Hi, I'd like you to take on a new product for us: a suction-side automatic pool cleaner. It goes on the end of the vacuum hose and wanders over the floor by itself while the pool's own filter pump runs. Owners of garden pools want one because they're tired of brushing, and they don't want a mains lead or a battery near the water. It sits in the middle of the market, so cost matters a good deal, but it has to stand years of sun and chlorine. Plan on 30,000 a year.

It must work on a pump that gives only 6 m³/h, and survive 0.3 bar of suction when something blocks the inlet. The hose is the usual 8 m of 38 mm pool hose with push-on cuffs, and it mustn't get wound up. Pools go down to 2.5 m, and the shallow end can be as little as 650 mm, where the cleaner still has to be under water. Keep it below 480 mm wide and 2 kg without the hose. Dropped in anyhow, it should settle the right way up. It should swallow grit up to 3 mm and ride over leaves and twigs, and it mustn't mark a vinyl liner.

People will haul it out by the hose, so allow for 60 N there, and 30 N on anything else that invites a hand. When it jams, the owner must be able to clear it at the poolside without tools. As for making it, we have our own injection presses, toolroom, plastics welding and assembly line. Our regular suppliers do extrusion, blow moulding, thermoforming, rubber, foam, wire, turned parts and sheet metal.

# The design

**What the pool gives, and what it asks**

The only power is moving water: 6 m³/h is 1.67 l/s. The cleaner must turn that into steps, hold itself on the floor and pass dirt. The load cases are 60 N along the hose, 30 N on any handhold, and 0.3 bar across the walls with the inlet blocked. "Nose side" below means the side away from the tubes' lean.

**Turning steady suction into steps**

1. *A hammer valve, not a turbine.* At 0.3 bar the flow carries at most 50 W, enough for a turbine. But a turbine needs gears and bearings that run in grit, and its blades catch twigs. A hammer that shuts a water column is one moving piece.

2. *Two tubes, shut in turn.* With a single tube, each beat would also stop the hose, whose 8 m hold about 9 kg of water. With two, one way is always open. Each tube is 36 x 1.5 mm, so its bore is 855 mm² and water runs at 1.95 m/s. A 438 mm tube holds 0.37 kg, so a full stop gives up to 0.73 N·s, toward the side to which the tubes lean.

3. *Tubes at 45°.* At 60° the hose end would stand about 690 mm high, above the shallow water, and only half the impulse would push forward. At 45° it stands 578 mm high and 0.71 of the impulse goes forward.

4. *The hammer swings 12°.* The seats lie 25° from the middle line and the hammer's faces about 19°. At its far end it opens 88 mm x sin 12° = 18 mm, across a 47 mm chamber: 860 mm², about a tube's bore. The flow through that mouth must pull the hammer off its other seat. I estimate the opening moment at 1.3 to 1.5 times the holding one. It is of hard TPU, which takes the beating and seals on flat seats, and turns on a 4 mm stainless pin.

**Staying on the floor and letting dirt in**

5. *A soft disc, 421 mm across.* Each 100 Pa of suction under it presses with about 14 N; a 300 mm disc would give half. Its skirt has 90 hollow pleats. At the rim each tunnel is 5.4 mm wide at the floor and passes a 4.4 mm ball. Eighteen ribs under the smooth cone keep suction from closing the waterway.

6. *The disc turns on a plain neck.* Its 102 mm hole runs on a 101 mm neck and is stretched 8% over a 110 mm sole. A TPU pad snaps on below and takes the wear. The pad's seven slots give (6 x 26 + 36) x 10 = 1,920 mm², over twice a tube's bore.

**Standing up under water**

7. *Ballast below, foam above.* A 38 mm stainless ball weighs 2.0 N under water, 183 mm from the foot's axis. Two foam floats of about 80 cm³ each lift about 1.5 N together, 438 mm from it. Without the ballast, the floats would tip the cleaner onto its nose.

8. *The float housing floods.* Sealed, it would lift over 4 N by estimate, and one leak at 2.5 m would ruin the balance. A vent lets the air out, and closed-cell foam gives the lift.

9. *The weight arm is of PP.* It pushes through three fins of the body, and a barb holds it. Lifted with 30 N at 86 mm from the upper fin, its stem sees about 12 MPa.

**A lid that opens by thumb**

10. *Nose and wings are one sliding hood.* A screwed lid needs a tool. This one slides off toward the nose side, and the hammer then pulls off its pin by a tab. Six hooks lap the body's rails by 3 mm. A 30 N lift at a wing, 95 mm out, puts at most about 30 x 120 / 55 = 65 N on the three hooks of that side. Guides on the foot limit their spread.

11. *A sprung bolt only stops the hood from sliding.* It catches 4 mm under a bridge of the body, and the slider draws it back 5 mm. The spring (0.5 mm wire, 4.5 mm mean diameter, nine coils) gives 0.67 N/mm: 2.7 N locked, 6 N open.

12. *No gasket.* Suction seats the hood on the body's edges. About 20 mm² stays open by estimate, 1% of the inlet.

**The hose end**

13. *A free swivel.* The spigot's flange turns on an acetal ring under a union nut, with about 0.4 mm of play. Two pawls keep the nut from working loose. The spigot tapers from 39.4 to 37.6 mm, through the cuff's 38 mm.

14. *A soft wheel guards the liner.* At an upright wall the hard nut reaches 511 mm ahead of the foot's axis and the ball 499 mm, but the collar only 449 mm. Square to the tubes, too, the ball's seam reaches 2.5 mm further than the collar. So a TPE wheel, 146 mm across, sits on the spigot's step. It reaches 555 mm ahead, and square to the tubes 4 mm beyond the seam. Two beads hold it, shut in between the nut and the hose's cuff. Its TPE must keep within 5% of water's density: its 82 cm³ then weigh or lift at most 0.04 N under water.

**Making 30,000 a year**

- Seventeen different pieces are injection moulded, which this volume carries.
- Body, foot, hood, manifold, ball shells and spigot: ASA, for sun and chlorine. The foot is separate, since its hollow underside draws vertically, while the slides for the body's chamber and sockets draw along the tubes, at 45°.
- Disc, pad and hammer: TPU. Collar and guard: TPE. Both stretch or snap into place.
- Slider, bolt and swivel ring: acetal, which slides well.
- Nut: PP, so that its 0.8 mm thread strips off the core.
- Arm halves: PP, joined by a welded tongue and rebate.
- Tubes: sawn from extruded PVC. A moulded bore with 0.5° of draft would lose 7.6 mm of diameter over the length.
- Floats: moulded foam. Pin and latch spring: stainless wire.
- Bought: the ballast ball and five 3.5 x 13 mm stainless tapping screws.

**Assembly, from the valve outward**

1. Press the pin into the body, snap on the hammer and check that it reaches both seats. Screw on the foot.
2. Put the spring on the bolt's rod, and the slider in the hood. Set the rod in its fork, drop the bolt over the slider's stem and screw it on.
3. Slide body and hood together until the bolt catches.
4. Stretch the disc over the sole and snap on the pad.
5. Weld the arm round the ballast and push it into the fins.
6. Cement the tubes into the body, in a jig that keeps them parallel.
7. Stretch the collar over the manifold. Press the floats into the ball shells and weld these round the manifold. Add ring, spigot and nut, then stretch the guard over the spigot's step.
8. Cement this head onto the tubes.

For service, the hood, hammer, pad, disc and nut come off by hand. The cemented tubes and welded ball don't.

**Check against the brief**

- 480 mm wide: met, 421 mm.
- Under water at 650 mm: met, 578 mm at the hose end and 597 mm at the guard's rim.
- 2 kg: met on the estimate of 1.7 kg.
- Grit of 3 mm: met, 4.4 mm at the pleats, the tightest place.
- Riding over leaves and twigs: to be tested.
- 38 mm cuff: met, as the spigot's taper runs from 39.4 to 37.6 mm.
- Hose not wound up: to be tested; the swivel has no stop.
- Running on 6 m³/h: to be tested. The hammer's opening margin is the main risk.
- 0.3 bar, blocked: to be tested. I estimate that the chamber's walls give 0.65 mm, and the hammer has only 0.7 mm at each side. Moulding tolerances can use up the 0.05 mm between them, so the walls must be stiffened or the hammer made narrower before release.
- Settling upright, and working at 2.5 m: to be tested. By estimate the remaining 2.3 N bears 41 mm from the foot's centre, inside the pad's 66 mm radius. The soft guard must be on for this test: some 500 mm out, each 0.1 N that it weighs or lifts under water shifts that point by about 22 mm. Its 0.04 N shifts it by 9 mm, to 50 mm at worst.
- 60 N on the hose: to be tested; the cuff should hold about 85 N.
- 30 N on a wing, a tube, the ball, the disc's rim, the weight or the guard: to be tested. I expect the hooks to shift 0.6 mm of their 3 mm; the fins, the welds and the guard need a pull test.
- Clearing without tools: met in the layout, since no screw has to be undone; how hard the hammer and pad pull off by hand is to be tested.
- No marks on a liner: to be tested on vinyl, on the floor and at a wall. Disc, pad, collar and guard are soft. At an upright wall the guard reaches 555 mm ahead, against the nut's 511 and the ball's 499; square to the tubes it reaches 73 mm, against the seam's 69. The hose itself still touches first, and the test must show that the guard's rim keeps nut and ball off the wall under the hammer's jolts.
- Sun and chlorine: to be tested. Chlorine attacks acetal, and sun makes plain PP brittle: the PP must be a UV-stabilised grade, and slider, bolt and swivel ring need an acetal proven in pool water or another plastic.
- Middle price: not costed; moulds, pieces and assembly have to be priced before the toolroom starts. Seventeen injection moulds, many with slides, are the main outlay; opening the lid without tools adds two of them, for slider and bolt.

design.py (build123d, millimetres) builds the pieces and their assembly, and ends with product, the parts list, where each made piece names the folder of its shop programs. Its other words: bodies: what moves as one, the first standing still; joins: how the copies of a body hold; joints: a tree, each at 0 in the pose drawn; after: joints that move first; holds_by: the pair that keeps a setting, or hand, or load; stops: copies that meet at the end of a range; springs: their two ends; order: each copy with the way it comes from, and how far; show: about six seconds of the product at work; comes_out: pulls right out; yearly: how many are made in a year; spec: the ratings, loads, sizes and flows of such a product; lead: screwed in along its way; aside: pushed off its place meanwhile. Part 1 of 2:

FILE: design.py
"""Twin-tube suction pool cleaner with a hammer valve. The wings lie along x; the tubes lean toward +y, the way it travels."""

import functools
from math import asin, cos, degrees, hypot, radians, sin, sqrt, tan

from build123d import *


# Tubes. Sizes ending in _u run along the tubes, those in _v across them toward the upper tube; those in _y and _z are the floor's.
LEAN, AXIS_Z = 45, 42
TUBE_D, TUBE_V = 36, 25
TUBE_WALL = 1.5
BODY_MOUTH_U, MANIFOLD_MOUTH_U = 151, 539
SOCKET_R = 20.5
SOCKET_DEPTH, CEMENT_GAP = 25, 0.05
WALL, DRAFT, CORE_DRAFT, SHUT_OFF = 2.5, 1, 0.6, 3

# Disc
DISC_R, DISC_FOOT_R, SMOOTH_R, HUB_R = 210, 205, 125, 78
HUB_Z, SMOOTH_Z, FLAT_R = 13, 9, 190
SKIRT_T, HUB_T = 1.5, 3
DISC_HOLE_D, SEAT_Z, SEAT_RIM_Z = 102, 14.5, 19.2
PLEATS, PLEAT_R, PLEAT_FLANK = 90, 1.9, 12
PLEAT_KNEE_R, PLEAT_KNEE_Z, PLEAT_TIP_Z = 148, 13.5, 11.5
PLEAT_WALL = 1.3
DISC_RIBS, DISC_RIB_T, DISC_RIB_Z, DISC_RIB_R = 18, 1.2, 1, (74, 92, 146, 162)

# Foot and pad
FLANGE_R, FLANGE_Z = 65, 24
PLATE_T, FLANGE_ROOT_T = 3, 4.3
NECK_R, SOLE_R, SOLE_T = DISC_HOLE_D / 2 - 0.5, 55, 2.5
THROAT_R, THROAT_X = 48, 23.5  # as wide as the chamber, so that the hammer can dip into it on its way out
PAD_R, BAND_R, TREAD_R, TOE_H, SLOT_H = 66, 59, 52.5, 3.5, 10
PAD_LIP, PAD_PLAY, KEY_W, KEY_R = 2.5, 0.1, 12, 52
SLOTS, SLOT_W, REAR_SLOT_W = 7, 26, 36
SCREW_X, SCREW_Y, EAR_T = 31.5, 22, 3
SCREW, PILOT = (3.5, 13), 0.8

# Body and valve
BODY_X, PANEL_X, RIB_X, NOSE_WALL_X = 27.5, 25.3, 27, 26.5
SEAT_ANGLE, DECK_START_U, DECK_END_U = 25, 25, 116.5
DECK_CROWN, DECK_EDGE_R = 3.2, 3.5
FLANK_EDGE, FLANK_CHAMFER = [(-10, DECK_END_U), (-18.5, 111), (-37, 49)], 4
PANEL = [(27.5, 39), (-3, 106.5), (-6, 110.5), (-15.5, 110.5), (-36.5, 39)]
FRAME, FRAME_W, FRAME_DEPTH, FRAME_R = [(3.6, 100), (32.7, 35.6), (-38, 35.6)], 1.4, 1, 3
FLANK_RIBS, FLANK_RIB_U, FLANK_RIB_PITCH, FLANK_RIB_T = 11, 44.5, 6, 2.4
PIN_U, PIN_D, PIN_L, PIN_PRESS, PIN_CHAMFER, KNURL_L = 108, 4, 53, 0.03, 0.4, 4
SEAT_OFFSET, CHAMBER_X, PORT_R, PORT_L, PORT_DRAFT_GAIN = 5.5, 23.5, 17.2, 98, 0.25
HAMMER_ANGLE, HAMMER_L, HAMMER_POINT, HAMMER_SIDE_GAP = 19, 88, 6, 0.7
HAMMER_WALL, HAMMER_PLAY, HAMMER_DRAFT = 4, 0.2, 2.5
EYE_D, GATE_W, GATE_L, HORN_H, LIP_H = 4.7, 3, 12, 3, 3.9
TAB_L, TAB_W, TAB_BEAD_D = 14, 24, 7
HAMMER_SWING = 2 * (SEAT_ANGLE - HAMMER_ANGLE)  # it opens a mouth no larger than a tube's bore, so that the flow pulls the hammer across
RAIL_X, RAIL_Z, RAIL_T, RAIL_PLAY = 31.5, 37, 3, 0.3
RAILS = [(-55, -42, -28, 5), (-16, -11, 14, 2)]  # y of tip, knee and end, and the tip's rise; a driver passes between them
FINS, FIN_Z, FIN_PITCH, FIN_Y, FIN_STEP, FIN_R, FIN_T = 3, 32.5, 14.5, 85.5, 13, 13.5, 4.8
TOP_FIN_T = 6.4  # round the weight arm's stem

# Hood
HOOD_Z, NOSE_Y, NOSE_RAKE, NOSE_BEND_R, NOSE_V = 19.5, -78, 8, 55, 58.5
NOSE_PLAN_R, TONGUE_PLAN_R, SHOULDER_R, HOOD_X, HOOD_LEAN = 56, 43, 5, 38, 5.2
STRIP_X, STRIP_H = 23.5, 0.7
TONGUE_GAP, HOOD_PULL = 0.3, 120
HOOD_EDGE = [(-32, 115.5), (-13, 95), (0, 87.5), (10, 81.5), (24, 68), (34, 55), (40.5, 43), (43, 30)]
TONGUE = [(0, 28.5), (10, 27.5), (19, 23.5), (24.5, 17)]  # x and u of the round end of the nose's middle strip
GROOVE_X, GROOVE_Y, GROOVE_R, GROOVE_RAKE = 14.5, -72.6, 1.9, 2.5
GROOVE_WALL = 2
NOTCH_AT, NOTCH_R = (39, -57.5, 16), 8.8
WING_X, WING_TIP_LEAN, WING_TRAIL_Y = 107, 8, -2
WING_TIP_EDGE = [(-32, HOOD_Z), (0, 39)]
SHELF = [(60, -4), (60, 26), (52, 33), (41, 39), (30, 45)]
WING_STATIONS, WING_REAR_Y = (5, 16, 34), (20, 55)
WING = [  # x, leading edge's y, heights at the stations behind that edge, heights at the rear
    (28, -59, 37, 52.5, 63.5, 70, 40),
    (33, -57, 35, 48, 56, 60.5, 35),
    (38, -54.5, 33, 43.5, 49.5, 51.5, 32),
    (45, -51, 31, 39.5, 44.5, 44.5, 31),
    (54, -49.5, 29.5, 37, 42, 41.5, 31),
    (66, -48.5, 29, 36, 41, 41.5, 31),
    (80, -46, 28.5, 36, 41.5, 42.5, 33),
    (92, -42, 28.5, 36.5, 42.5, 44, 36),
    (100, -37, 28.5, 36.5, 42.5, 44, 37),
    (110, -25, 25, 31, 37, 39, 34),
]
WING_RIBS, WING_RIB_X, WING_RIB_KNEE_X, WING_RIB_T = [(-36, 96), (-8, 96), (8, 44)], 28.5, 60, 1.5  # y and outer end of each
HOOK_X, HOOK_Z, HOOK_ROOM = SCREW_X + 5, 30.6, 10  # the hooks pass over the screws' heads
LAP, LAP_T, LAP_Y, LAP_Z = 3.5, 1.3, -39, 77
STAY_L, STAY_T, STAY_PLAY, STAY_TAPER = 4.5, 2, 0.2, (12, 3)  # its faces toward the wall and away from it, in degrees
GUIDE_Y, GUIDE_T, GUIDE_H, GUIDE_PLAY, GUIDE_LEAD = (-4, 4, 13), 2, 4, 0.5, 2  # y of tip, knee and end

# Slider and bolt
SLIDER_U, SLIDER_L, SLIDER_W, SLIDER_T, SLIDER_SEAT_V = -13, 30, 16, 1.8, NOSE_V - 0.8
GRIP_W, GRIP_T, GRIP_H, ARROW_L, ARROW_W, ARROW_H = 13, 3.4, 4, 7, 9, 1.2
LATCH_TRAVEL, LATCH_BITE, LATCH_RAMP, LATCH_PLAY = 5, 4, 10, 0.15
CATCH_PLAY, CATCH_LEAD = 0.3, 0.5  # under the bridge's edge, and so much more at the bolt's tip
BOLT_PAD_V, BOLT_W, BOLT_T, BOLT_TIP_W, BOLT_TAIL_U = SLIDER_SEAT_V - 3.8, 14, 2.2, 9, -15.5
STEM_W, STEM_L, STEM_H, STEM_U = 7, 8, 11, -8
BRIDGE_U, BRIDGE_V, BRIDGE_BEVEL = 16.5, 52.7, 30
SPRING_D, SPRING_WIRE, SPRING_L, SPRING_FREE, SPRING_COILS = 5, 0.5, 13, 17, 9
SPRING_V, SPRING_U = 50.5, BOLT_TAIL_U - SPRING_L
ROD_D, ROD_L, FORK_W, FORK_T, FORK_V = 3.4, SPRING_FREE + 1.5, 9, 2, 47

# Manifold, collar, ball and swivel
MOUTH_BEAD, MOUTH_BEAD_U, COLLAR_U = 0.8, 4.3, 543.5
COLLAR_FINS, COLLAR_FIN_T, COLLAR_PITCH, COLLAR_V, COLLAR_X, COLLAR_WALL = 3, 6.5, 10, 66.5, 31, 3.4
COLLAR_ROOT_V, COLLAR_ROOT_X = 52, 27
COLLAR_STRETCH = 0.45
COLLAR_H = (COLLAR_FINS - 1) * COLLAR_PITCH + COLLAR_FIN_T
LEG = [(564, TUBE_V, 16.5), (582, 24.7, 15.9), (640, 14.5, 5)]  # u, v and radius of each branch's bore
TRUNK = [(571, 6), (596, 19), (664, 20.2)]  # u and radius of the common bore
BALL_SEAT_R, BALL_SEAT_U, BALL_SEAT_T = 25, 661.5, 1.6  # the flange that the ball hangs on
SHOULDER_U = COLLAR_U + COLLAR_H - 1
BALL_U, BALL_R, BALL_HALF_L = 620, 61, 48.5
SEAM_V, SEAM_HALF_L, SEAM_T, SEAM_ROOT_X = 69, 52, 1, 5
BALL_RIBS, BALL_RIB_PITCH, BALL_RIB_T, BALL_RIB_SHIFT = 11, 7.8, 2.4, 4.5
BALL_RIM_R, BALL_RIM_U = 29.5, 44.6
RIDGE_V, RIDGE_U, RIDGE_H, RIDGE_ARC = 65, 49, 0.4, (-40, 64)
DOWEL_V, DOWEL_U, DOWEL_D, DOWEL_H = 60.8, 10, 2.4, 2
VENT_V, VENT_U, VENT_L, VENT_W = 42, 3.5 * BALL_RIB_PITCH, 7.8, 3.8
FLOAT_X, FLOAT_V, FLOAT_HALF_L, FLOAT_DRAFT = 23.2, 34, 26, 2
CUP_X, CUP_T, CUP_SQUEEZE = 37, 1.1, 0.4
NUT_U, NUT_TOP_U, NUT_R = 668, 699, 28.4
NECK_D, NECK_TOP_U = 50, 689.5
THREAD_U, THREAD_PITCH, THREAD_TURNS, THREAD_H, THREAD_CREST, THREAD_FLANK, THREAD_PLAY = 675, 4, 3, 0.8, 0.9, 35, 0.2
RING_T, SPIGOT_FLANGE_R, SPIGOT_FLANGE_T, SWIVEL_PLAY, FLANGE_PLAY = 2, 23.3, 2.8, 0.3, 0.45
RING_R, RING_PILOT_H, RING_PILOT_T, RING_FIT = NECK_D / 2 - 0.1, 3, 1.6, 0.1
FLUTES, FLUTE_R, FLUTE_DEPTH, FLUTE_H, PAWL_R, PAWL_BITE = 36, 3.2, 0.55, 3.8, 1.3, 0.35
STEP_R, STEP_BEAD, STEP_BEAD_U, STEP_TOP_U = 20.6, 0.7, (707, 715), 719
GUARD_U, GUARD_L, GUARD_HUB_R, GUARD_STRETCH = 704, 14, 24, 0.3
GUARD_R, GUARD_RIM, GUARD_WEB = SEAM_V + 4, 7, (6, 4)  # beyond the ball's seam; the web's thickness at hub and rim
ROOT_D, TIP_D, TIP_U = 39.4, 37.6, 740  # the taper passes through the bore of a cuff of 38 mm (1 1/2 inch) pool hose, and stretches it

# Weight arm
WEIGHT_U, WEIGHT_V, WEIGHT_R = 164, -95, 22.2
ARM_V, ARM_X, ARM_HALF_T, ARM_BLEND = -64, 9, 6, 10
ARM_NECK = [(116, ARM_V, ARM_X, ARM_HALF_T), (128, -64.5, 9.2, 6.6), (140, -67, 10.5, 9.6), (152, -73.5, 12.5, 15), (164, -83, 14, 19), (178, -94, 10, 13)]  # u, v, half sizes
BALLAST_D, ARM_END_U, ARM_PLAY = 38, 57, 0.15
ARM_WALL = WEIGHT_R - BALLAST_D / 2 - 0.1
SHEAR_H, SHEAR_LEAD, SHEAR_BITE = 1, 0.6, 0.2
TANG_X, TANG_V, TANG_END_U, FINGER_T, FINGER_GAP = 4.5, 4.3, 47, 2, 1.6
LEDGE_U, BARB, BARB_L = 41, 0.8, 3

TUBES = Location(Plane((0, 0, AXIS_Z), x_dir=(-1, 0, 0), z_dir=(0, cos(radians(LEAN)), sin(radians(LEAN)))))
FLOOR = TUBES.inverse()
LATCH = TUBES * Location(Plane((0, SLIDER_SEAT_V, SLIDER_U), x_dir=(-1, 0, 0), z_dir=(0, 1, 0)))
ON_END = (Align.CENTER, Align.CENTER, Align.MIN)
FAR = 300


def slope(angle):
    return tan(radians(angle))


def on_floor(v, u, x=0):
    """A point of the tubes' frame, in the floor's."""
    return tuple((TUBES * Pos(-x, v, u)).position)


def turned(profile):
    """A ring or plug about Z, from (radius, height) points."""
    with BuildPart() as ring:
        with BuildSketch(Plane.XZ):
            with BuildLine():
                Polyline(profile, close=True)
            make_face()
        revolve(axis=Axis.Z)
    return ring.part


def across(outline, half, draft=0):
    """A side outline, drawn out to both sides along X."""
    with BuildPart() as slab:
        with BuildSketch(Plane.YZ):
            with BuildLine():
                Polyline(outline, close=True)
            make_face()
        extrude(amount=half, both=True, taper=draft)
    return slab.part


def raised(outline, z0, z1, draft=0, true_at=None):
    """A plan outline, drawn up or down from z0 to z1, narrowing by the draft; it has its size at true_at."""
    with BuildPart() as slab:
        with BuildSketch(Plane.XY.offset(z0)):
            with BuildLine():
                Polyline(outline, close=True)
            make_face()
            if true_at is not None:
                offset(amount=abs(true_at - z0) * slope(draft), kind=Kind.INTERSECTION)
        extrude(amount=abs(z1 - z0), dir=(0, 0, z1 - z0), taper=draft)
    return slab.part


def both_sides(shape):
    return [shape, shape.mirror(Plane.YZ)]


def spheroid(radius, half_length):
    with BuildPart() as ball:
        with BuildSketch(Plane.YZ):
            Ellipse(radius, half_length)
            split(bisect_by=Plane.YZ)
        revolve(axis=Axis.Z, revolution_arc=360)
    return ball.part


def smooth(rows, count):
    """Rows at even steps of the first column, on curves through the given ones that never overshoot."""
    rates = [[(q - p) / (b[0] - a[0]) for p, q in zip(a, b)] for a, b in zip(rows, rows[1:])]
    slopes = [rates[0], *([2 * p * q / (p + q) if p * q > 0 else 0 for p, q in zip(a, b)] for a, b in zip(rates, rates[1:])), rates[-1]]
    out = []
    for i in range(count):
        s = rows[0][0] + (rows[-1][0] - rows[0][0]) * i / (count - 1)
        k = max(j for j in range(len(rows) - 1) if rows[j][0] <= s)
        h = rows[k + 1][0] - rows[k][0]
        t = (s - rows[k][0]) / h
        out.append([(1 + 2 * t) * (1 - t) ** 2 * a + t * (1 - t) ** 2 * h * p + t * t * (3 - 2 * t) * b + t * t * (t - 1) * h * q for a, b, p, q in zip(rows[k], rows[k + 1], slopes[k], slopes[k + 1])])
    return out


# ---------------------------------------------------------------- disc, pad and foot


def pleat(inset):
    """One fold along +X: its outside, or with an inset the tunnel under it."""
    crest, depth, flank = PLEAT_R - inset, 13 - inset, radians(PLEAT_FLANK)
    with BuildPart() as fold:
        with BuildLine(Plane.XZ) as ridge:
            run = Line((PLEAT_KNEE_R, PLEAT_KNEE_Z - PLEAT_R), (DISC_R + 5, PLEAT_TIP_Z - PLEAT_R))
            TangentArc((PLEAT_KNEE_R, PLEAT_KNEE_Z - PLEAT_R), (SMOOTH_R - 3, SMOOTH_Z - PLEAT_R - 1.2), tangent=(PLEAT_KNEE_R - DISC_R - 5, PLEAT_KNEE_Z - PLEAT_TIP_Z))
        with BuildSketch(Plane(run @ 1, x_dir=(0, 1, 0), z_dir=run % 1)):
            with BuildLine():
                side, up = crest * cos(flank), crest * sin(flank)
                foot = side + (depth + up) * tan(flank)
                Polyline((side, up), (foot, -depth), (-foot, -depth), (-side, up))
                ThreePointArc((-side, up), (0, crest), (side, up))
            make_face()
        sweep(path=ridge.wire())
    return fold.part


def disc_rim(z):
    """The radius at which the pleats end: their tips overhang their feet."""
    return DISC_FOOT_R + (DISC_R - DISC_FOOT_R) * z / (PLEAT_TIP_Z - 1)


DISC_TOP = [(DISC_HOLE_D / 2, SEAT_RIM_Z), (DISC_HOLE_D / 2 + 3, SEAT_RIM_Z), (DISC_HOLE_D / 2 + 4, SEAT_Z + HUB_T), (BAND_R + 1, SEAT_Z + HUB_T), (FLANGE_R, HUB_Z + HUB_T), (HUB_R - 6, HUB_Z + HUB_T), (HUB_R - 1, HUB_Z + 2), (HUB_R + 2, HUB_Z), (HUB_R + 8, HUB_Z - 1), (SMOOTH_R, SMOOTH_Z), (FLAT_R, SKIRT_T)]
DISC_UNDER = [(DISC_HOLE_D / 2 + 0.2, SEAT_Z), (BAND_R + 1, SEAT_Z), (FLANGE_R, HUB_Z), (HUB_R - 6, HUB_Z), (HUB_R, HUB_Z - 2.4), (HUB_R + 8, HUB_Z - 3.4), (SMOOTH_R, SMOOTH_Z - 2), (FLAT_R, 0)]
PLEAT_ANGLE = 360 / PLEATS


def sector(profile, angle=PLEAT_ANGLE):
    """A slice of a ring, as wide as one pleat and centred on +X."""
    with BuildPart() as piece:
        with BuildSketch(Plane.XZ.rotated((0, 0, -angle / 2))):
            with BuildLine():
                Polyline(profile, close=True)
            make_face()
        revolve(axis=Axis.Z, revolution_arc=angle)
    return piece.part


def all_round(piece):
    first, *others = [piece.solid().rotate(Axis.Z, k * PLEAT_ANGLE, transform=True) for k in range(PLEATS)]
    return first.fuse(*others, glue=True)


def under_disc_top():
    """One pleat with all that lies under it and under the sheet beside it."""
    with BuildPart() as mound:
        add(sector([(DISC_UNDER[0][0], -4), DISC_UNDER[0], *DISC_TOP, (DISC_R + 8, SKIRT_T), (DISC_R + 8, -4)], 2 * PLEAT_ANGLE))
        add(pleat(0))
    return mound.part


def disc_ribs():
    """Ribs under the smooth cone, each on a land between two pleats. Suction sets them on the floor, and they keep the water's way open."""
    start, heel, toe, end = DISC_RIB_R
    sunk = [(r, z + 0.8) for r, z in [(end, DISC_UNDER[-2][1] * (FLAT_R - end) / (FLAT_R - SMOOTH_R)), *DISC_UNDER[-2:-5:-1]]]
    with BuildPart() as rib:
        add(across([(start, HUB_Z), (heel, DISC_RIB_Z), (toe, DISC_RIB_Z), *sunk], 3))
        add(raised([(-DISC_RIB_T / 2, start), (DISC_RIB_T / 2, start), (DISC_RIB_T / 2, end), (-DISC_RIB_T / 2, end)], HUB_Z + 1, DISC_RIB_Z - 0.5, 1.5, true_at=DISC_RIB_Z), mode=Mode.INTERSECT)
    return [rib.part.rotate(Axis.Z, k * 360 / DISC_RIBS) for k in range(DISC_RIBS)]


def make_disc():
    """A smooth cone round a raised hub, and a skirt of hollow pleats through which the water comes in; it rides up over leaves and twigs."""
    with BuildPart() as one:
        add(under_disc_top())
        add(sector([(40, SEAT_Z), *DISC_UNDER[1:], (DISC_FOOT_R, 0), (disc_rim(22), 22), (40, 22)]), mode=Mode.INTERSECT)
        add(pleat(PLEAT_WALL), mode=Mode.SUBTRACT)
    with BuildPart() as disc:
        add(all_round(one.part))
        add(disc_ribs())
    return disc.part


PAD_SLOTS = [(k * 360 / SLOTS, SLOT_W if k else REAR_SLOT_W) for k in range(SLOTS)]
PAD_OUTSIDE = [(PAD_R, TOE_H), (BAND_R + 1, TOE_H + 1), (BAND_R, SLOT_H)]
PAD_LIP_Z = SLOT_H + SOLE_T + PAD_PLAY


def pad_key(grow=0):
    """A block at the pad's front, or, grown, its notch in the foot's sole: the pad seats only with its wide slot at the rear."""
    half = KEY_W / 2 + grow
    return raised([(-half, grow - KEY_R), (-half, -SOLE_R - 1), (half, -SOLE_R - 1), (half, grow - KEY_R)], SLOT_H, PAD_LIP_Z + 0.5, SHUT_OFF)


def make_foot_pad():
    """A band round the foot's sole, on seven treads. A lip over each slot snaps on the sole, and the disc's hub presses the lips down on it."""
    seat, lip = SOLE_R + PAD_PLAY, SOLE_R - PAD_LIP
    with BuildPart() as pad:
        add(turned([(TREAD_R, SLOT_H), (TREAD_R + 0.5, 0), (PAD_R - 1.7, 0), (PAD_R - 0.04, 1.5), *PAD_OUTSIDE, (BAND_R - 0.2, SEAT_Z),
                    (lip + 1.3, SEAT_Z), (lip, PAD_LIP_Z + 0.7), (lip, PAD_LIP_Z), (seat, PAD_LIP_Z), (seat, SLOT_H)]))
        for turn, width in PAD_SLOTS:
            with BuildSketch(Plane.XZ.rotated((0, 0, 180 + turn))):
                Polygon((-width / 2 - 0.5, -1), (width / 2 + 0.5, -1), (width / 2, SLOT_H), (-width / 2, SLOT_H), align=None)
            extrude(amount=PAD_R + 1, mode=Mode.SUBTRACT)
        with BuildSketch(Plane.XY.offset(SLOT_H + 0.5)):  # no lip stands over a tread
            Circle(seat + 0.05)
            for turn, width in PAD_SLOTS:
                Rectangle(width - 3, FAR, rotation=turn, align=(Align.CENTER, Align.MIN), mode=Mode.SUBTRACT)
        extrude(amount=SEAT_Z - SLOT_H, mode=Mode.SUBTRACT)
        add(pad_key())
    return pad.part


SCREW_PLACES = [(sx * SCREW_X, sy * SCREW_Y) for sx in (1, -1) for sy in (1, -1)]


def groove(grow=0):
    """A groove of the nose, or, grown by a wall, the ridge behind it."""
    with BuildPart() as flute:
        with BuildSketch(Plane.XY.offset(HOOD_Z - 3)):
            with Locations((GROOVE_X, GROOVE_Y - GROOVE_R)):
                Circle(GROOVE_R + grow)
                Polygon((-GROOVE_R - grow, 0), (-GROOVE_R - grow - 3, -12), (GROOVE_R + grow + 3, -12), (GROOVE_R + grow, 0), align=None)
        extrude(amount=45, dir=(0, slope(GROOVE_RAKE), 1))
    return flute.part


def hood_guide():
    """The hood's rear rib runs in behind it, so that a wing which is lifted can't spread its hooks off the rails."""
    tip, knee, end = GUIDE_Y
    face = [(0, end), (0, knee), (GUIDE_LEAD, tip)]
    outline = face + [(x + GUIDE_T, y) for x, y in face[::-1]]
    return raised([(WING_RIBS[-1][1] + GUIDE_PLAY + x, y) for x, y in outline], FLANGE_Z, FLANGE_Z + GUIDE_H, DRAFT)


def make_foot():
    """The inlet plate: a neck that the disc turns on, between the flange and a sole that it is stretched over, and a tongue that shuts the nose from below."""
    under, sole = FLANGE_Z - PLATE_T, SLOT_H + SOLE_T
    with BuildPart() as foot:
        add(turned([(0, FLANGE_Z), (FLANGE_R - 1, FLANGE_Z), (FLANGE_R - 0.1, FLANGE_Z - 1), (FLANGE_R, under), (NECK_R, FLANGE_Z - FLANGE_ROOT_T), (NECK_R, sole + 0.1), (SOLE_R, sole),
                    (SOLE_R, SLOT_H + 0.9), (SOLE_R - 0.9, SLOT_H), (THROAT_R + 0.4, SLOT_H), (THROAT_R + 0.2, under), (0, under)]))
        add(pad_key(0.2), mode=Mode.SUBTRACT)
        with BuildSketch(Plane.XY.offset(under)):  # tongue
            add(nose_section(FLANGE_Z, WALL + TONGUE_GAP).moved(Pos(0, 0, -FLANGE_Z)))
            with Locations((0, -FLANGE_R)):
                Rectangle(2 * BODY_X, 40, mode=Mode.INTERSECT)
        extrude(amount=PLATE_T)
        with BuildSketch(Plane.XY.offset(under)):
            with Locations([(sx * GROOVE_X, GROOVE_Y - GROOVE_R + 0.3) for sx in (1, -1)]):
                Circle(GROOVE_R + GROOVE_WALL + TONGUE_GAP)
        with BuildSketch(Plane.XY.offset(under)):  # throat
            Circle(THROAT_R)
            Rectangle(2 * THROAT_X, FAR, mode=Mode.INTERSECT)
        extrude(amount=PLATE_T, mode=Mode.SUBTRACT)
        with BuildSketch(Plane.XY.offset(FLANGE_Z)):  # two lips set the body over the throat
            with GridLocations(2 * (NOSE_WALL_X + 1.15), 0, 2, 1):
                Rectangle(2, 2 * SCREW_Y - 14)
        extrude(amount=2, taper=8)
        add(both_sides(hood_guide()))
        boss_l = SCREW[1] - EAR_T - PLATE_T + 3
        with Locations([(x, y, under - boss_l) for x, y in SCREW_PLACES]):
            Cone(3.4, 3.6, boss_l, align=ON_END)
        with BuildSketch(Plane.XY.offset(FLANGE_Z)):
            with Locations(SCREW_PLACES):
                Circle(PILOT * SCREW[0] / 2)
        extrude(amount=EAR_T - SCREW[1] - 1, taper=CORE_DRAFT, mode=Mode.SUBTRACT)
    return foot.part


# ---------------------------------------------------------------- hood


def nose_front(z, inset):
    """The y of the nose's middle line, and its slope from plumb: a raked foot, a bend, then the tubes' lean."""
    rake, lean, r = radians(NOSE_RAKE), radians(90 - LEAN), NOSE_BEND_R
    low = NOSE_Y - HOOD_Z * tan(rake) + r / cos(rake)
    high = -AXIS_Z * tan(lean) + (r - NOSE_V) / cos(lean)
    centre_z = (low - high) / (tan(lean) - tan(rake))
    centre_y = low + centre_z * tan(rake)
    angle = min(max(asin(max(min((z - centre_z) / (r - inset), 1), -1)), rake), lean)
    return centre_y + (z - centre_z) * tan(angle) - (r - inset) / cos(angle), angle


def nose_section(z, inset):
    """The nose in plan: a crowned front, round shoulders and straight sides."""
    front, angle = nose_front(z, inset)
    r, corner = NOSE_PLAN_R + (TONGUE_PLAN_R - NOSE_PLAN_R) * (z - HOOD_Z) / 80 - inset / cos(angle), SHOULDER_R - inset
    x = HOOD_X - (z - HOOD_Z) * slope(HOOD_LEAN) - SHOULDER_R
    turn = asin(x / (r - corner))
    y = front + r - (r - corner) * cos(turn)
    arc = lambda a, side: Vector(side * (x + corner * sin(a)), y - corner * cos(a), z)
    rear, square = lambda side: Vector(side * (x + corner), 60, z), radians(90)
    return Face(Wire([
        Edge.make_three_point_arc(arc(turn, -1), (0, front, z), arc(turn, 1)),
        Edge.make_three_point_arc(arc(turn, 1), arc((turn + square) / 2, 1), arc(square, 1)),
        Edge.make_line(arc(square, 1), rear(1)),
        Edge.make_line(rear(1), rear(-1)),
        Edge.make_line(rear(-1), arc(square, -1)),
        Edge.make_three_point_arc(arc(square, -1), arc((turn + square) / 2, -1), arc(turn, -1)),
    ]))


@functools.cache
def nose(inset):
    with BuildPart() as solid:
        loft([nose_section(z, inset) for z in range(12, 117, 8)])
    return solid.part


@functools.cache
def wing(inset):
    """The right wing with its root blend and the shelf behind it, as a solid that reaches under the hood's edge."""
    rows = smooth(WING, 17)
    grid = [[Vector(x, lead - 0.6, 12), Vector(x, lead, HOOD_Z + 1), *(Vector(x, lead + d, z) for d, z in zip(WING_STATIONS, high)), *(Vector(x, y, z) for y, z in zip(WING_REAR_Y, high[3:]))] for x, lead, *high in rows]
    steps = [0, 1, 2.2, 4, 6.2, 10.5, 14.5]
    arches = [Edge.make_spline(points, parameters=steps) for points in grid]
    sections = []
    for i, points in enumerate(grid):
        before, after = grid[max(i - 1, 0)], grid[min(i + 1, len(grid) - 1)]
        moved = []
        for p, a, b in zip(points, before, after):
            normal = Vector(1, 0, 0).cross(arches[i].tangent_at(p)).normalized()
            moved.append(p - normal * inset * hypot(1, (b - a).dot(normal) / (b.X - a.X)))
        first, last = moved[0], moved[-1]
        corners = [last, Vector(last.X, last.Y, 8), Vector(first.X, first.Y, 8), first]
        sections.append(Face(Wire([Edge.make_spline(moved, parameters=steps), *(Edge.make_line(a, b) for a, b in zip(corners, corners[1:]))])))
    tip = lambda z: WING_X - inset - (z - HOOD_Z) * slope(WING_TIP_LEAN)
    with BuildPart() as solid:
        loft(sections)
        with BuildSketch(Plane.XZ):
            Polygon((0, 0), (tip(0), 0), (tip(90), 90), (0, 90), align=None)
        extrude(amount=100, both=True, mode=Mode.INTERSECT)
    return solid.part


@functools.cache
def hood_below():
    """All under the hood's lower edge: level, but raked at the wing tips and notched beside the nose."""
    (y0, z0), (y1, z1) = WING_TIP_EDGE
    with BuildPart() as ramp:
        add(across([(y0, z0), (y1, z1), (y1 + 10, z0), (y1, z0 - 5)], FAR))
        add(raised([(WING_X - 11, -60), (WING_X + 8, -60), (WING_X + 8, 30), (WING_X - 11, 30)], 10, 50, 5), mode=Mode.INTERSECT)
    with BuildPart() as below:
        with Locations((0, 0, HOOD_Z - 60)):
            Box(FAR, FAR, 60, align=ON_END)
        add(both_sides(ramp.part))
        with Locations(NOTCH_AT, (-NOTCH_AT[0], *NOTCH_AT[1:])):
            Sphere(NOTCH_R)
        add(turned([(0, HOOD_Z - 1), (FLANGE_R + 0.7, HOOD_Z - 1), (FLANGE_R + 0.3, FLANGE_Z), (0, FLANGE_Z)]))  # room for the foot's flange
    return below.part


@functools.cache
def hood_behind():
    """All behind the hood's rear edge and the wings' trailing edges."""
    with BuildPart() as behind:
        with BuildSketch(Plane.YZ):
            with BuildLine():
                Spline(HOOD_EDGE)
                Polyline(HOOD_EDGE[-1], (HOOD_EDGE[-1][0] + 2, 5), (100, 5), (100, 130), (HOOD_EDGE[0][0], 130), HOOD_EDGE[0])
            make_face()
        extrude(amount=FAR / 2, both=True)
        add(both_sides(raised([(WING_X + 10, WING_TRAIL_Y), *SHELF, (SHELF[-1][0], 80), (WING_X + 10, 80)], 62, 5, 3.5, true_at=42)))
    return behind.part


def slider_outline(grow=0, travel=0):
    """A diamond with round corners, drawn out downhill by the travel."""
    half = [(1.8, SLIDER_L / 2), (SLIDER_W / 2, 4), (SLIDER_W / 2, -4 - travel), (1.8, -SLIDER_L / 2 - travel)]
    with BuildSketch() as diamond:
        Polygon(*half[::-1], *[(-x, y) for x, y in half], align=None)
        fillet(diamond.vertices(), 2)
        if grow:
            offset(amount=grow)
    return diamond.sketch.face()


@functools.cache
def latch_slot():
    """The way of the slider's stem."""
    with BuildPart() as slot:
        with BuildSketch(Plane(LATCH).offset(1)):
            with Locations((0, STEM_U - SLIDER_U + STEM_L / 2)):
                Rectangle(STEM_W + 0.4, STEM_L + LATCH_TRAVEL, align=(Align.CENTER, Align.MAX))
        extrude(amount=BOLT_PAD_V - SLIDER_SEAT_V - 1)
    return slot.part


@functools.cache
def hood_outside():
    with BuildPart() as strip:
        add(nose(-STRIP_H))
        add(raised([(-STRIP_X, -100), (STRIP_X, -100), (STRIP_X, 55), (-STRIP_X, 55)], 13, 115, CORE_DRAFT, true_at=90), mode=Mode.INTERSECT)
    with BuildPart() as hood:
        add(nose(0))
        add(strip.part)
        add(both_sides(wing(0)))
        add(hood_behind(), mode=Mode.SUBTRACT)
        add(both_sides(groove()), mode=Mode.SUBTRACT)
        with BuildSketch(Plane(LATCH)):  # the slider's dish
            add(slider_outline(0.3, LATCH_TRAVEL))
        with BuildSketch(Plane(LATCH).offset(3)):
            add(slider_outline(3.6, LATCH_TRAVEL))
        loft(ruled=True, mode=Mode.SUBTRACT)
        with BuildSketch(Plane(LATCH).offset(-13)):  # the strip ends in a round tongue
            with BuildLine():
                end = [(x, u - SLIDER_U) for x, u in TONGUE]
                Spline([(-x, u) for x, u in end[:0:-1]] + end)
                x, u = end[-1]
                Polyline((x, u), (x + 1, u), (x + 3, u + 20), (-x - 3, u + 20), (-x - 1, u), (-x, u))
            make_face()
        extrude(amount=20, mode=Mode.SUBTRACT)
    return hood.part


def hood_ribs():
    """Three ribs tie a wing to the nose's side and slide on the foot's flange."""
    half, knee = WING_RIB_T / 2, WING_RIB_KNEE_X
    with BuildPart() as ribs:
        for y, tip in WING_RIBS:
            add(raised([(WING_RIB_X, y - half), (tip, y - half), (tip, y + half), (WING_RIB_X, y + half)], 105, FLANGE_Z, CORE_DRAFT, true_at=FLANGE_Z))
        with BuildSketch(Plane.XZ):
            Polygon((knee, FLANGE_Z - 1), (WING_X, FLANGE_Z - 1), (WING_X, FLANGE_Z + 27), (knee, FLANGE_Z), align=None)
            Polygon((0, FLANGE_Z - 1), (HOOK_X + 3, FLANGE_Z - 1), (HOOK_X, HOOK_Z), (0, HOOK_Z), align=None)
        extrude(amount=60, both=True, mode=Mode.SUBTRACT)
    return ribs.part


def rail_way():
    """The notches in the ribs' roots, which the rails pass through."""
    with BuildPart() as way:
        with BuildSketch(Plane.XZ.offset(-WING_RIBS[0][0] + 3)):
            with Locations((0, RAIL_Z - RAIL_PLAY)):
                RectangleRounded(2 * (RAIL_X + RAIL_PLAY), HOOK_ROOM, 0.5, align=(Align.CENTER, Align.MIN))
        extrude(amount=-FAR / 2)
    return way.part


def hood_lap():
    """A lip inside the nose laps the seam where it seats on the edge of the body's wall."""
    x = NOSE_WALL_X + RAIL_PLAY + 0.3
    with BuildPart() as lip:
        add(raised([(x, -85), (x + LAP_T, -85), (x + LAP_T, LAP_Y), (x, LAP_Y)], LAP_Z, FLANGE_Z + 0.5, 0.5, true_at=FLANGE_Z))
        add(nose(WALL).moved(Pos(0, LAP, 0)), mode=Mode.SUBTRACT)
    return lip.part


def wall_stay():
    """With the lap it makes a groove for the edge of the body's wall, and holds the wall out against suction."""
    outer, inner = [slope(angle) for angle in STAY_TAPER]
    with BuildPart() as rib:
        for z in range(20, LAP_Z + 8, 8):
            y = nose_section(z, WALL).split(Plane.YZ.offset(CHAMBER_X)).bounding_box().min.Y
            x = chamber_x((FLOOR * Pos(0, y, z)).position.Z) - STAY_PLAY
            with BuildSketch(Plane.XY.offset(z)):
                Polygon(*[(x - d * outer, y + d) for d in (-WALL, STAY_L)], *[(x - STAY_T + d * inner, y + d) for d in (STAY_L, -WALL)], align=None)
        loft()
        add(raised([(0, -85), (BODY_X, -85), (BODY_X, LAP_Y), (0, LAP_Y)], LAP_Z, FLANGE_Z + 0.5, DRAFT, true_at=LAP_Z), mode=Mode.INTERSECT)
    return rib.part


def spring_fork():
    """The latch spring bears on it, and the bolt's rod slides in its notch."""
    with BuildPart() as fork:
        with BuildSketch(Plane.XY.offset(SPRING_U)):
            Polygon((-FORK_W / 2, FORK_V), (FORK_W / 2, FORK_V), (FORK_W / 2 + 0.5, BOLT_PAD_V + 1), (-FORK_W / 2 - 0.5, BOLT_PAD_V + 1), align=None)
            half = ROD_D / 2 + 0.2
            with Locations((0, SPRING_V)):
                Circle(half, mode=Mode.SUBTRACT)
            Polygon((-half - 1, FORK_V), (half + 1, FORK_V), (half, FORK_V + 1.5), (half, SPRING_V), (-half, SPRING_V), (-half, FORK_V + 1.5), align=None, mode=Mode.SUBTRACT)
        extrude(amount=-FORK_T)
    return fork.part.moved(TUBES)


@functools.cache
def hood_room():
    """The hood's hollow, round its ribs and lips, the ridges behind the grooves, and the bolt's pad and fork."""
    low, high = on_floor(BOLT_PAD_V, SPRING_U - FORK_T - 0.5)[1:], on_floor(BOLT_PAD_V, BRIDGE_U - 6)[1:]
    with BuildPart() as ribs:
        add(hood_ribs())
        add(rail_way(), mode=Mode.SUBTRACT)
    with BuildPart() as room:
        add(nose(WALL))
        add(both_sides(wing(WALL)))
        add(both_sides(groove(GROOVE_WALL)), mode=Mode.SUBTRACT)
        add(both_sides(ribs.part), mode=Mode.SUBTRACT)
        add(both_sides(hood_lap()), mode=Mode.SUBTRACT)
        add(both_sides(wall_stay()), mode=Mode.SUBTRACT)
        add(across([low, high, (high[0] + 1, high[1] + 10), (low[0] - 12, low[1] + 10), (low[0] - 12, low[1] - 2)], BOLT_W / 2), mode=Mode.SUBTRACT)
        add(spring_fork(), mode=Mode.SUBTRACT)
    return room.part


def make_hood():
    """Nose and wings in one shell. It is the lid of the valve chamber: it slides on from the front, and suction draws it on the edges of the body's walls."""
    with BuildPart() as hood:
        add(hood_outside())
        add(hood_room(), mode=Mode.SUBTRACT)
        add(hood_below(), mode=Mode.SUBTRACT)
        add(latch_slot(), mode=Mode.SUBTRACT)
    return hood.part


def make_slider():
    with BuildPart() as slider:
        with BuildSketch():
            add(slider_outline())
        extrude(amount=SLIDER_T, taper=3)
        with BuildSketch(Plane.XY.offset(SLIDER_T)):
            RectangleRounded(GRIP_W, GRIP_T, 1)
        extrude(amount=GRIP_H, taper=5)
        with BuildSketch(Plane.XY.offset(SLIDER_T)):
            for way in (1, -1):
                Polygon(*[(way * x, way * y) for x, y in [(-ARROW_W / 2, 5), (ARROW_W / 2, 5), (0.8, 5 + ARROW_L), (-0.8, 5 + ARROW_L)]], align=None)
        extrude(amount=ARROW_H, taper=10)
        with BuildSketch():  # stem
            with Locations((0, STEM_U - SLIDER_U)):
                RectangleRounded(STEM_W, STEM_L, 0.8)
        extrude(amount=-STEM_H, taper=CORE_DRAFT)
        chamfer(slider.edges().group_by(Axis.Z)[0], 0.5)
        with BuildSketch(Plane.XY.offset(-STEM_H)):
            with Locations((0, STEM_U - SLIDER_U)):
                Circle(PILOT * SCREW[0] / 2)
        extrude(amount=SCREW[1] - BOLT_T + 0.8, taper=CORE_DRAFT, mode=Mode.SUBTRACT)
    return slider.part


BOLT_TIP_Y, BOLT_TIP_Z, ROD_Z = BRIDGE_U + LATCH_BITE - SLIDER_U, BRIDGE_V - CATCH_PLAY - CATCH_LEAD - SLIDER_SEAT_V, SPRING_V - SLIDER_SEAT_V


def make_bolt():
    """A channel of acetal, whose rod carries the spring. The bridge's edge pushes its end back as the hood slides home, and its tapered tip springs under the bridge."""
    top, stem, under = BOLT_PAD_V - LATCH_PLAY - SLIDER_SEAT_V, STEM_U - SLIDER_U, -STEM_H - BOLT_T
    shoulder, tail, land = BRIDGE_U - 7 - SLIDER_U, BOLT_TAIL_U - SLIDER_U, BOLT_TIP_Z + CATCH_LEAD
    chin = (BOLT_TIP_Y - 5 * slope(LATCH_RAMP), BOLT_TIP_Z - 5)
    half = [(BOLT_W / 2, tail), (BOLT_W / 2, shoulder - 4), (BOLT_TIP_W / 2, shoulder + 1), (BOLT_TIP_W / 2, BOLT_TIP_Y + 1)]
    with BuildPart() as bolt:
        for end in (top, under):
            add(raised(half + [(-x, y) for x, y in half[::-1]], ROD_Z, end, DRAFT))
        add(across([(tail - 1, top + 1), (tail - 1, under), (chin[0] - 5, under), chin, (BOLT_TIP_Y, BOLT_TIP_Z), (BOLT_TIP_Y - LATCH_BITE, land), (shoulder + 1.5, land), (shoulder - 1, top + 1)], BOLT_W), mode=Mode.INTERSECT)
        with BuildSketch(Plane.XY.offset(under)):  # cored out to a channel
            inner = [(x - WALL, min(max(y, stem + STEM_L / 2 + WALL), chin[0] - WALL)) for x, y in half]
            Polygon(*inner, *[(-x, y) for x, y in inner[::-1]], align=None)
        extrude(amount=ROD_Z - 0.4 - under, taper=DRAFT, mode=Mode.SUBTRACT)
        with BuildSketch(Plane.XY.offset(top)):
            with Locations((0, stem)):
                RectangleRounded(STEM_W + 0.2, STEM_L + 0.2, 0.8)
        extrude(amount=-STEM_H - top, taper=DRAFT, mode=Mode.SUBTRACT)
        with Locations((0, stem, -STEM_H)):
            Hole(SCREW[0] / 2 + 0.15, BOLT_T)
        with Locations(Pos(0, tail, ROD_Z) * Rot(90, 0, 0)):
            add(turned([(0, -0.5), (ROD_D / 2, -0.5), (ROD_D / 2, ROD_L - 1.2), (ROD_D / 2 - 0.8, ROD_L), (0, ROD_L)]))
    return bolt.part


def make_latch_spring():
    with BuildPart() as spring:
        Cylinder(SPRING_D / 2, SPRING_L, align=ON_END)
        Cylinder(SPRING_D / 2 - SPRING_WIRE, SPRING_L, align=ON_END, mode=Mode.SUBTRACT)
    return spring.part


# ---------------------------------------------------------------- body and hammer, in the tubes' frame


def seat_v(u, wall=0):
    """How far a seat of the valve, or the outside of its wall, lies from the middle line."""
    return (PIN_U - u) * slope(SEAT_ANGLE) + (SEAT_OFFSET + wall) / cos(radians(SEAT_ANGLE))


def vee(radius, angle, length, centre=0):
    """A wedge whose faces run from a round tip, each at that angle from the middle line."""
    a = radians(angle)
    touch = (radius * cos(a), centre + radius * sin(a))
    end = (touch[0] + length * sin(a), touch[1] - length * cos(a))
    return touch, end


def chamber_x(u):
    """Half the chamber's width."""
    return CHAMBER_X + (DECK_START_U - u) * slope(CORE_DRAFT)


def between_walls(gap=0, origin_u=0):
    """All that lies between the chamber's side walls, less a gap at each."""
    with BuildPart() as slab:
        with BuildSketch(Plane.XZ):
            Polygon(*[(side * (chamber_x(u) - gap), u - origin_u) for side, u in ((1, -120), (1, 150), (-1, 150), (-1, -120))], align=None)
        extrude(amount=100, both=True)
    return slab.part


@functools.cache
def chamber():
    """The room between the seats, open toward the nose, under the bridge whose flat middle the bolt catches."""
    touch, end = vee(SEAT_OFFSET, SEAT_ANGLE, 110, PIN_U)
    header, crown = DECK_START_U - WALL, TONGUE_PLAN_R / cos(radians(LEAN)) - 2 * WALL
    with BuildPart() as bridge:
        add(across([(40, BRIDGE_U), (BRIDGE_V, BRIDGE_U), (BRIDGE_V + 0.8, BRIDGE_U + 0.8), (BRIDGE_V + 0.8 + 12 * slope(BRIDGE_BEVEL), BRIDGE_U + 12.8), (40, BRIDGE_U + 12.8)], 40))
        with BuildSketch():
            with Locations((0, NOSE_V - 2 * WALL - crown)):
                Circle(crown)
            with Locations((0, BRIDGE_V)):
                Rectangle(FAR, FAR, align=(Align.CENTER, Align.MAX), mode=Mode.INTERSECT)
        extrude(amount=40, both=True, mode=Mode.SUBTRACT)
    with BuildPart() as room:
        with BuildSketch(Plane.YZ):
            with BuildLine():
                ThreePointArc((-touch[0], touch[1]), (0, PIN_U + SEAT_OFFSET), touch)
                Polyline(touch, (seat_v(header), header), (80, header), (80, -110), (-end[0], -110), (-end[0], end[1]), (-touch[0], touch[1]))
            make_face()
        extrude(amount=30, both=True)
        add(between_walls(), mode=Mode.INTERSECT)
        add(bridge.part, mode=Mode.SUBTRACT)
    return room.part


def socket_bore():
    """The cement socket of a tube, from its mouth at 0 down to its shoulder."""
    r = TUBE_D / 2 + CEMENT_GAP
    mouth = r + SOCKET_DEPTH * slope(0.5)
    return [(mouth + 0.5, 0), (mouth, -0.8), (r, -SOCKET_DEPTH)]


@functools.cache
def body_bores():
    """The two sockets with the ports under them, whose draft grows toward the seats."""
    floor = BODY_MOUTH_U - SOCKET_DEPTH
    port = [(PORT_R - depth * slope(0.5 + PORT_DRAFT_GAIN * depth / PORT_L), floor - depth) for depth in range(0, PORT_L + 1, 7)]
    bore = turned([(0, BODY_MOUTH_U), *[(r, BODY_MOUTH_U + u) for r, u in socket_bore()], *port, (0, floor - PORT_L)])
    return [bore.moved(Pos(0, v, 0)) for v in (TUBE_V, -TUBE_V)]


def oval(half_x, half_y):
    """An ellipse that starts on +Y, whichever axis is the longer, so that a loft through such doesn't twist."""
    return Face(Wire(Edge.make_circle(1).rotate(Axis.Z, 90))).transform_geometry(Matrix([[half_x, 0, 0, 0], [0, half_y, 0, 0], [0, 0, 1, 0]]))


def arm_stem(low, high, grow_x, grow_v):
    """The weight arm's stem between two stations; it tapers as the holes in the fins do."""
    with BuildPart() as rod:
        for u in (low, high):
            taper = (u - ARM_NECK[0][0]) * slope(CORE_DRAFT)
            with BuildSketch(Plane.XY.shift_origin((0, ARM_V, 0)).offset(u)):
                add(oval(ARM_X + taper + grow_x, ARM_HALF_T + taper + grow_v))
        loft(ruled=True)
    return rod.part


def under_lowest_fin_top():
    return Solid.make_box(60, 120, 60).moved(FLOOR * Pos(-30, 20, FIN_Z + FIN_T / 2 - 60))


@functools.cache
def arm_way():
    """The way of the weight arm's stem through the two upper fins, and of its tang through the lowest."""
    x, v = TANG_X + ARM_PLAY, TANG_V + ARM_PLAY
    with BuildPart() as way:
        add(arm_stem(ARM_END_U - 0.3, BODY_MOUTH_U, ARM_PLAY, ARM_PLAY))
        add(under_lowest_fin_top(), mode=Mode.SUBTRACT)
        add(raised([(-x, ARM_V - v), (x, ARM_V - v), (x, ARM_V + v), (-x, ARM_V + v)], ARM_END_U + 4, LEDGE_U - 1, CORE_DRAFT, true_at=LEDGE_U))
    return way.part


def under_flange():
    with BuildPart() as under:
        with Locations(FLOOR * Pos(0, 0, FLANGE_Z - FAR)):
            Box(FAR, 2 * FAR, FAR, align=ON_END)
    return under.part


def rail(tip, knee, end, rise):
    """The hood's hooks run under it."""
    top, root = RAIL_Z + RAIL_T, NOSE_WALL_X - 0.5
    with BuildPart() as bar:
        with BuildSketch(Plane.YZ.offset(root)):
            Polygon((tip, RAIL_Z + rise), (knee, RAIL_Z), (end, RAIL_Z), (end, top), (knee, top), (tip, RAIL_Z + rise + 1.3), align=None)
        extrude(amount=RAIL_X - root, taper=CORE_DRAFT)
        add(raised([(RAIL_X - rise / 2, tip - 1), (RAIL_X + 1, tip - 1), (RAIL_X + 1, knee), (RAIL_X, knee)], RAIL_Z - 1, top + rise), mode=Mode.SUBTRACT)
    return bar.part

@functools.cache
def body_outside():
    with BuildPart() as recess:  # the ribbed panel of one flank
        with BuildSketch(Plane.YZ.offset(BODY_X)):
            Polygon(*PANEL, align=None)
            with Locations([(0, FLANK_RIB_U + k * FLANK_RIB_PITCH) for k in range(FLANK_RIBS)]):
                Rectangle(100, FLANK_RIB_T, mode=Mode.SUBTRACT)
        extrude(amount=-BODY_X + 4, taper=CORE_DRAFT, dir=(1, 0, 0))
        with BuildSketch(Plane.YZ.offset(BODY_X)):
            Polygon(*PANEL, align=None)
            offset(amount=0.3, kind=Kind.INTERSECTION)
        extrude(amount=RIB_X - BODY_X, dir=(1, 0, 0))
        with BuildSketch(Plane.YZ.offset(BODY_X)):  # a groove frames the ribs
            with BuildLine():
                FilletPolyline(FRAME, radius=FRAME_R)
                offset(amount=FRAME_W / 2)
            make_face()
        extrude(amount=-FRAME_DEPTH, dir=(1, 0, 0))
    with BuildPart() as deck:  # a crowned deck lies over the upper seat
        a = radians(SEAT_ANGLE)
        with BuildSketch(Plane((0, seat_v(0, 1.2), 0), x_dir=(1, 0, 0), z_dir=(0, -sin(a), cos(a)))) as section:
            with BuildLine():
                ThreePointArc((-BODY_X, 0), (0, DECK_CROWN), (BODY_X, 0))
                Polyline((BODY_X, 0), (BODY_X, -120), (-BODY_X, -120), (-BODY_X, 0))
            make_face()
            fillet(section.vertices().group_by(Axis.Y)[-1], DECK_EDGE_R)
        extrude(amount=160)
    wall = WALL + 0.8
    with BuildPart() as body:
        add(across([(60, DECK_START_U - 1), (60, DECK_END_U), *FLANK_EDGE[:2], (-seat_v(FLANK_EDGE[2][1], wall), FLANK_EDGE[2][1]), (-seat_v(15, wall), 15), (-30, DECK_START_U - 1)], BODY_X + 1, CORE_DRAFT))
        add(deck.part, mode=Mode.INTERSECT)
        with BuildSketch(Plane.XZ):  # the flanks fall away at their points
            with Locations([(sx * (BODY_X + 1), DECK_END_U + 1) for sx in (1, -1)]):
                RegularPolygon(FLANK_CHAMFER + 2, 4)
        extrude(amount=40, both=True, mode=Mode.SUBTRACT)
        add(both_sides(recess.part), mode=Mode.SUBTRACT)
        touch, end = vee(SEAT_OFFSET + WALL + 0.2, SEAT_ANGLE, 92, PIN_U)
        add(across([(-end[0], end[1]), (end[0] - 3, end[1]), (touch[0] - 3, touch[1]), (0, PIN_U + 6), (-4, PIN_U + 6), (-touch[0], touch[1])], PANEL_X, CORE_DRAFT))
        with Locations([(0, v, DECK_START_U + 1) for v in (TUBE_V, -TUBE_V)]):
            Cylinder(SOCKET_R, BODY_MOUTH_U - DECK_START_U - 1, align=ON_END)
        with Locations((0, 0, PIN_U + 5)):  # web between the sockets
            Box(WALL, 2 * (TUBE_V - SOCKET_R) + 2, BODY_MOUTH_U - PIN_U - 6, align=ON_END)
        with BuildPart():  # the hood seats on the edges of the chamber's side walls, and on its bridge
            add(nose(WALL).moved(FLOOR))
            add(across([(70, -90), (70, DECK_START_U), (-seat_v(DECK_START_U, 1), DECK_START_U), (-seat_v(10, 1), 10), (-seat_v(10, 1), -90)], NOSE_WALL_X, CORE_DRAFT), mode=Mode.INTERSECT)
        add([side.moved(FLOOR) for sizes in RAILS for side in both_sides(rail(*sizes))])
        root_v = -TUBE_V - 10
        for k in range(FINS):
            z, y = FIN_Z + k * FIN_PITCH, FIN_Y + k * FIN_STEP
            root = z - AXIS_Z - root_v / cos(radians(LEAN))
            with BuildPart(mode=Mode.PRIVATE) as fin:
                with BuildSketch(Plane.XY.offset(z - TOP_FIN_T)):
                    with Locations((0, y - 40)):
                        SlotCenterToCenter(80, 2 * FIN_R, rotation=90)
                extrude(amount=2 * TOP_FIN_T)
                low, top = z - FIN_T / 2, z + FIN_T / 2
                keel = [(y - 17, low), (y - 12, top - TOP_FIN_T), (y - 3, top - TOP_FIN_T), (y + 11, low)] if k == FINS - 1 else []
                add(across([(root, low), *keel, (y + 20, low), (y + 20, top), (root, top)], FIN_R + 1, DRAFT), mode=Mode.INTERSECT)
            add(fin.part.moved(FLOOR))
        low, high = [(FIN_Z + k * FIN_PITCH - AXIS_Z) / sin(radians(LEAN)) for k in (0, FINS - 1)]  # a web ties the fins' roots
        add(across([(root_v, low - root_v), (root_v, high - root_v), (ARM_V, high - ARM_V), (ARM_V, low - ARM_V)], WALL / 2))
        near = ARM_V + TANG_V  # a square ledge under the lowest fin takes the arm's barb
        add(across([(near - 0.5, LEDGE_U), (near + 3, LEDGE_U), (near + 3, LEDGE_U + 3), (near - 0.5, LEDGE_U + 3)], TANG_X - 0.5, DRAFT))
        for x, y in SCREW_PLACES:  # slotted ears for the foot's screws
            with BuildSketch(Plane(FLOOR * Pos(x, y, FLANGE_Z) * Rot(0, 0, 0 if x > 0 else 180))):
                Polygon((-6, -5.6), (4, -5), (4, 5), (-6, 5.6), align=None)
                Circle(SCREW[0] / 2 + 0.15, mode=Mode.SUBTRACT)
                Polygon((0, -SCREW[0] / 2 - 0.15), (5, -2.1), (5, 2.1), (0, SCREW[0] / 2 + 0.15), align=None, mode=Mode.SUBTRACT)
            extrude(amount=EAR_T)
    return body.part


def pin_hole():
    """The pin goes in from the left flank, and ends blind in the right one."""
    with BuildPart() as hole:
        with BuildSketch(Plane.YZ.offset(BODY_X - PIN_L)):
            with Locations((0, PIN_U)):
                Circle((PIN_D - PIN_PRESS) / 2)
        extrude(amount=PIN_L + 1)
    return hole.part


@functools.cache
def make_body():
    with BuildPart() as body:
        add(body_outside())
        add(chamber(), mode=Mode.SUBTRACT)
        add(body_bores(), mode=Mode.SUBTRACT)
        add(arm_way(), mode=Mode.SUBTRACT)
        add(under_flange(), mode=Mode.SUBTRACT)
        add(pin_hole(), mode=Mode.SUBTRACT)
    return body.part


HAMMER_TIP_R, HAMMER_FACE = SEAT_OFFSET - HAMMER_PLAY, HAMMER_ANGLE + degrees(HAMMER_PLAY / HAMMER_L)


def hammer_pocket():
    """It cores one side of the hammer out, down to the middle web."""
    end = vee(HAMMER_TIP_R, HAMMER_FACE, HAMMER_L)[1]
    wall = HAMMER_WALL - CHAMBER_X * slope(HAMMER_DRAFT) / 2
    inner = lambda u: (HAMMER_TIP_R - wall) / cos(radians(HAMMER_FACE)) - u * slope(HAMMER_FACE)
    high, low = -wall - EYE_D / 2 - 0.5, end[1] + wall - 0.6
    with BuildPart() as pocket:
        with BuildSketch(Plane.YZ.offset(CHAMBER_X)) as outline:
            Polygon((-inner(high), high), (-inner(low), low), (0, end[1] - HAMMER_POINT + wall), (inner(low), low), (inner(high), high), align=None)
            fillet(outline.vertices(), 2.5)
        extrude(amount=HAMMER_WALL / 2 - CHAMBER_X, taper=HAMMER_DRAFT)
    return pocket.part


def hammer_eye():
    """One half of the pin's groove. Lips close over it in the middle only."""
    r, gate, centre = EYE_D / 2, GATE_W / 2, (EYE_D - PIN_D) / 2 - HAMMER_PLAY
    with BuildPart() as eye:
        with Locations(Pos(0, 0, centre) * Rot(0, 90, 0)):
            Cone(r, r + CHAMBER_X * slope(CORE_DRAFT), CHAMBER_X, align=ON_END)
        with BuildSketch(Plane.YZ):
            Polygon((-gate, 0), (gate, 0), (gate, 2.4), (gate + 0.7, LIP_H), (gate + 0.7, 7), (-gate - 0.7, 7), (-gate - 0.7, LIP_H), (-gate, 2.4), align=None)
        extrude(amount=GATE_L / 2 + 1, taper=-DRAFT)
        with BuildSketch(Plane.YZ.offset(GATE_L / 2)):
            Polygon((0.1 - r, 0.5), (r - 0.1, 0.5), (r + 0.3, HORN_H), (6, HORN_H), (6, 7), (-6, 7), (-6, HORN_H), (-r - 0.3, HORN_H), align=None)
        extrude(amount=CHAMBER_X - GATE_L / 2, taper=-DRAFT)
    return eye.part


def make_hammer():
    """A wedge of hard TPU, snapped on the pin and pulled off by its tab. The flow thrusts it toward its tip, so it works on the closed half of its groove;
    the lips carry it only at rest. Its faces meet the seats at their far ends, and the pin's play lets them lie flat."""
    touch, end = vee(HAMMER_TIP_R, HAMMER_FACE, HAMMER_L)
    point, horn = end[1] - HAMMER_POINT, GATE_W / 2 + 1.4
    with BuildPart() as hammer:
        with BuildSketch(Plane.YZ) as side:
            Polygon((0, point), end, touch, (horn, LIP_H), (-horn, LIP_H), (-touch[0], touch[1]), (-end[0], end[1]), align=None)
            fillet(side.vertices().sort_by(Axis.Y)[1:3], 1.5)
        extrude(amount=CHAMBER_X, both=True)
        add(between_walls(HAMMER_SIDE_GAP, PIN_U), mode=Mode.INTERSECT)
        with BuildSketch(Plane.YZ):
            with Locations((0, point + 1)):
                Rectangle(HAMMER_WALL, TAB_L + 1, align=(Align.CENTER, Align.MAX))
            with Locations((0, point - TAB_L)):
                Circle(TAB_BEAD_D / 2)
        extrude(amount=TAB_W / 2, both=True)
        add(both_sides(hammer_pocket()), mode=Mode.SUBTRACT)
        add(both_sides(hammer_eye()), mode=Mode.SUBTRACT)
    return hammer.part


def make_hammer_pin():
    """The end that goes in last is knurled, and bites into the body's wall."""
    with BuildPart() as pin:
        Cylinder(PIN_D / 2, PIN_L, align=ON_END)
        chamfer(pin.edges().filter_by(GeomType.CIRCLE), PIN_CHAMFER)
    return pin.part


TUBE_L = MANIFOLD_MOUTH_U - BODY_MOUTH_U + 2 * SOCKET_DEPTH


def make_tube():
    with BuildPart() as tube:
        with BuildSketch():
            Circle(TUBE_D / 2)
            Circle(TUBE_D / 2 - TUBE_WALL, mode=Mode.SUBTRACT)
        extrude(amount=TUBE_L)
    return tube.part


# ---------------------------------------------------------------- manifold, collar, ball and swivel


def thread(root, way, start):
    """A moulded ridge that winds right-handed from +Y."""
    sunk = 0.6
    half = THREAD_CREST / 2 + (THREAD_H + sunk) * slope(THREAD_FLANK)
    foot, crest = root - way * sunk, root + way * THREAD_H
    with BuildPart() as turn:
        with BuildLine() as path:
            Helix(THREAD_PITCH, THREAD_PITCH / 2, root)
        with BuildSketch(Plane.XZ):
            Polygon(*[(foot, -half), (crest - way * 0.05, -THREAD_CREST / 2 - 0.05 * slope(THREAD_FLANK)), (crest, THREAD_CREST / 2), (foot, half)][::way], align=None)
        sweep(path=path.wire(), is_frenet=True)
    return [turn.part.moved(Pos(0, 0, start + k * THREAD_PITCH / 2) * Rot(0, 0, 90 + 180 * k)) for k in range(2 * THREAD_TURNS)]


def branch(wall):
    """The two branches of the manifold, which lean in to the common bore."""
    with BuildPart() as leg:
        for u, v, r in LEG:
            with BuildSketch(Plane((0, v, u - MANIFOLD_MOUTH_U), x_dir=(0, 1, 0), z_dir=(0, 0, 1))):
                Circle(r + wall)
        loft(ruled=True)
    return [leg.part, leg.part.rotate(Axis.Z, 180)]


@functools.cache
def manifold_branches():
    bore = turned([(0, 0), *[(r, -u) for r, u in socket_bore()], (0, SOCKET_DEPTH)])
    return [bore.moved(Pos(0, v, 0)).fuse(leg) for v, leg in zip((TUBE_V, -TUBE_V), branch(0))]


@functools.cache
def manifold_trunk():
    top, r = NECK_TOP_U, NECK_D / 2 - WALL
    return turned([(r, u - MANIFOLD_MOUTH_U) for u, r in [(TRUNK[0][0], 0), *TRUNK, (NUT_U + 3, r - 0.3), (top, r), (top, 0)]])


NUT_BORE_R = NECK_D / 2 + THREAD_H + THREAD_PLAY
NUT_MOUTH_R = NUT_BORE_R + 0.2
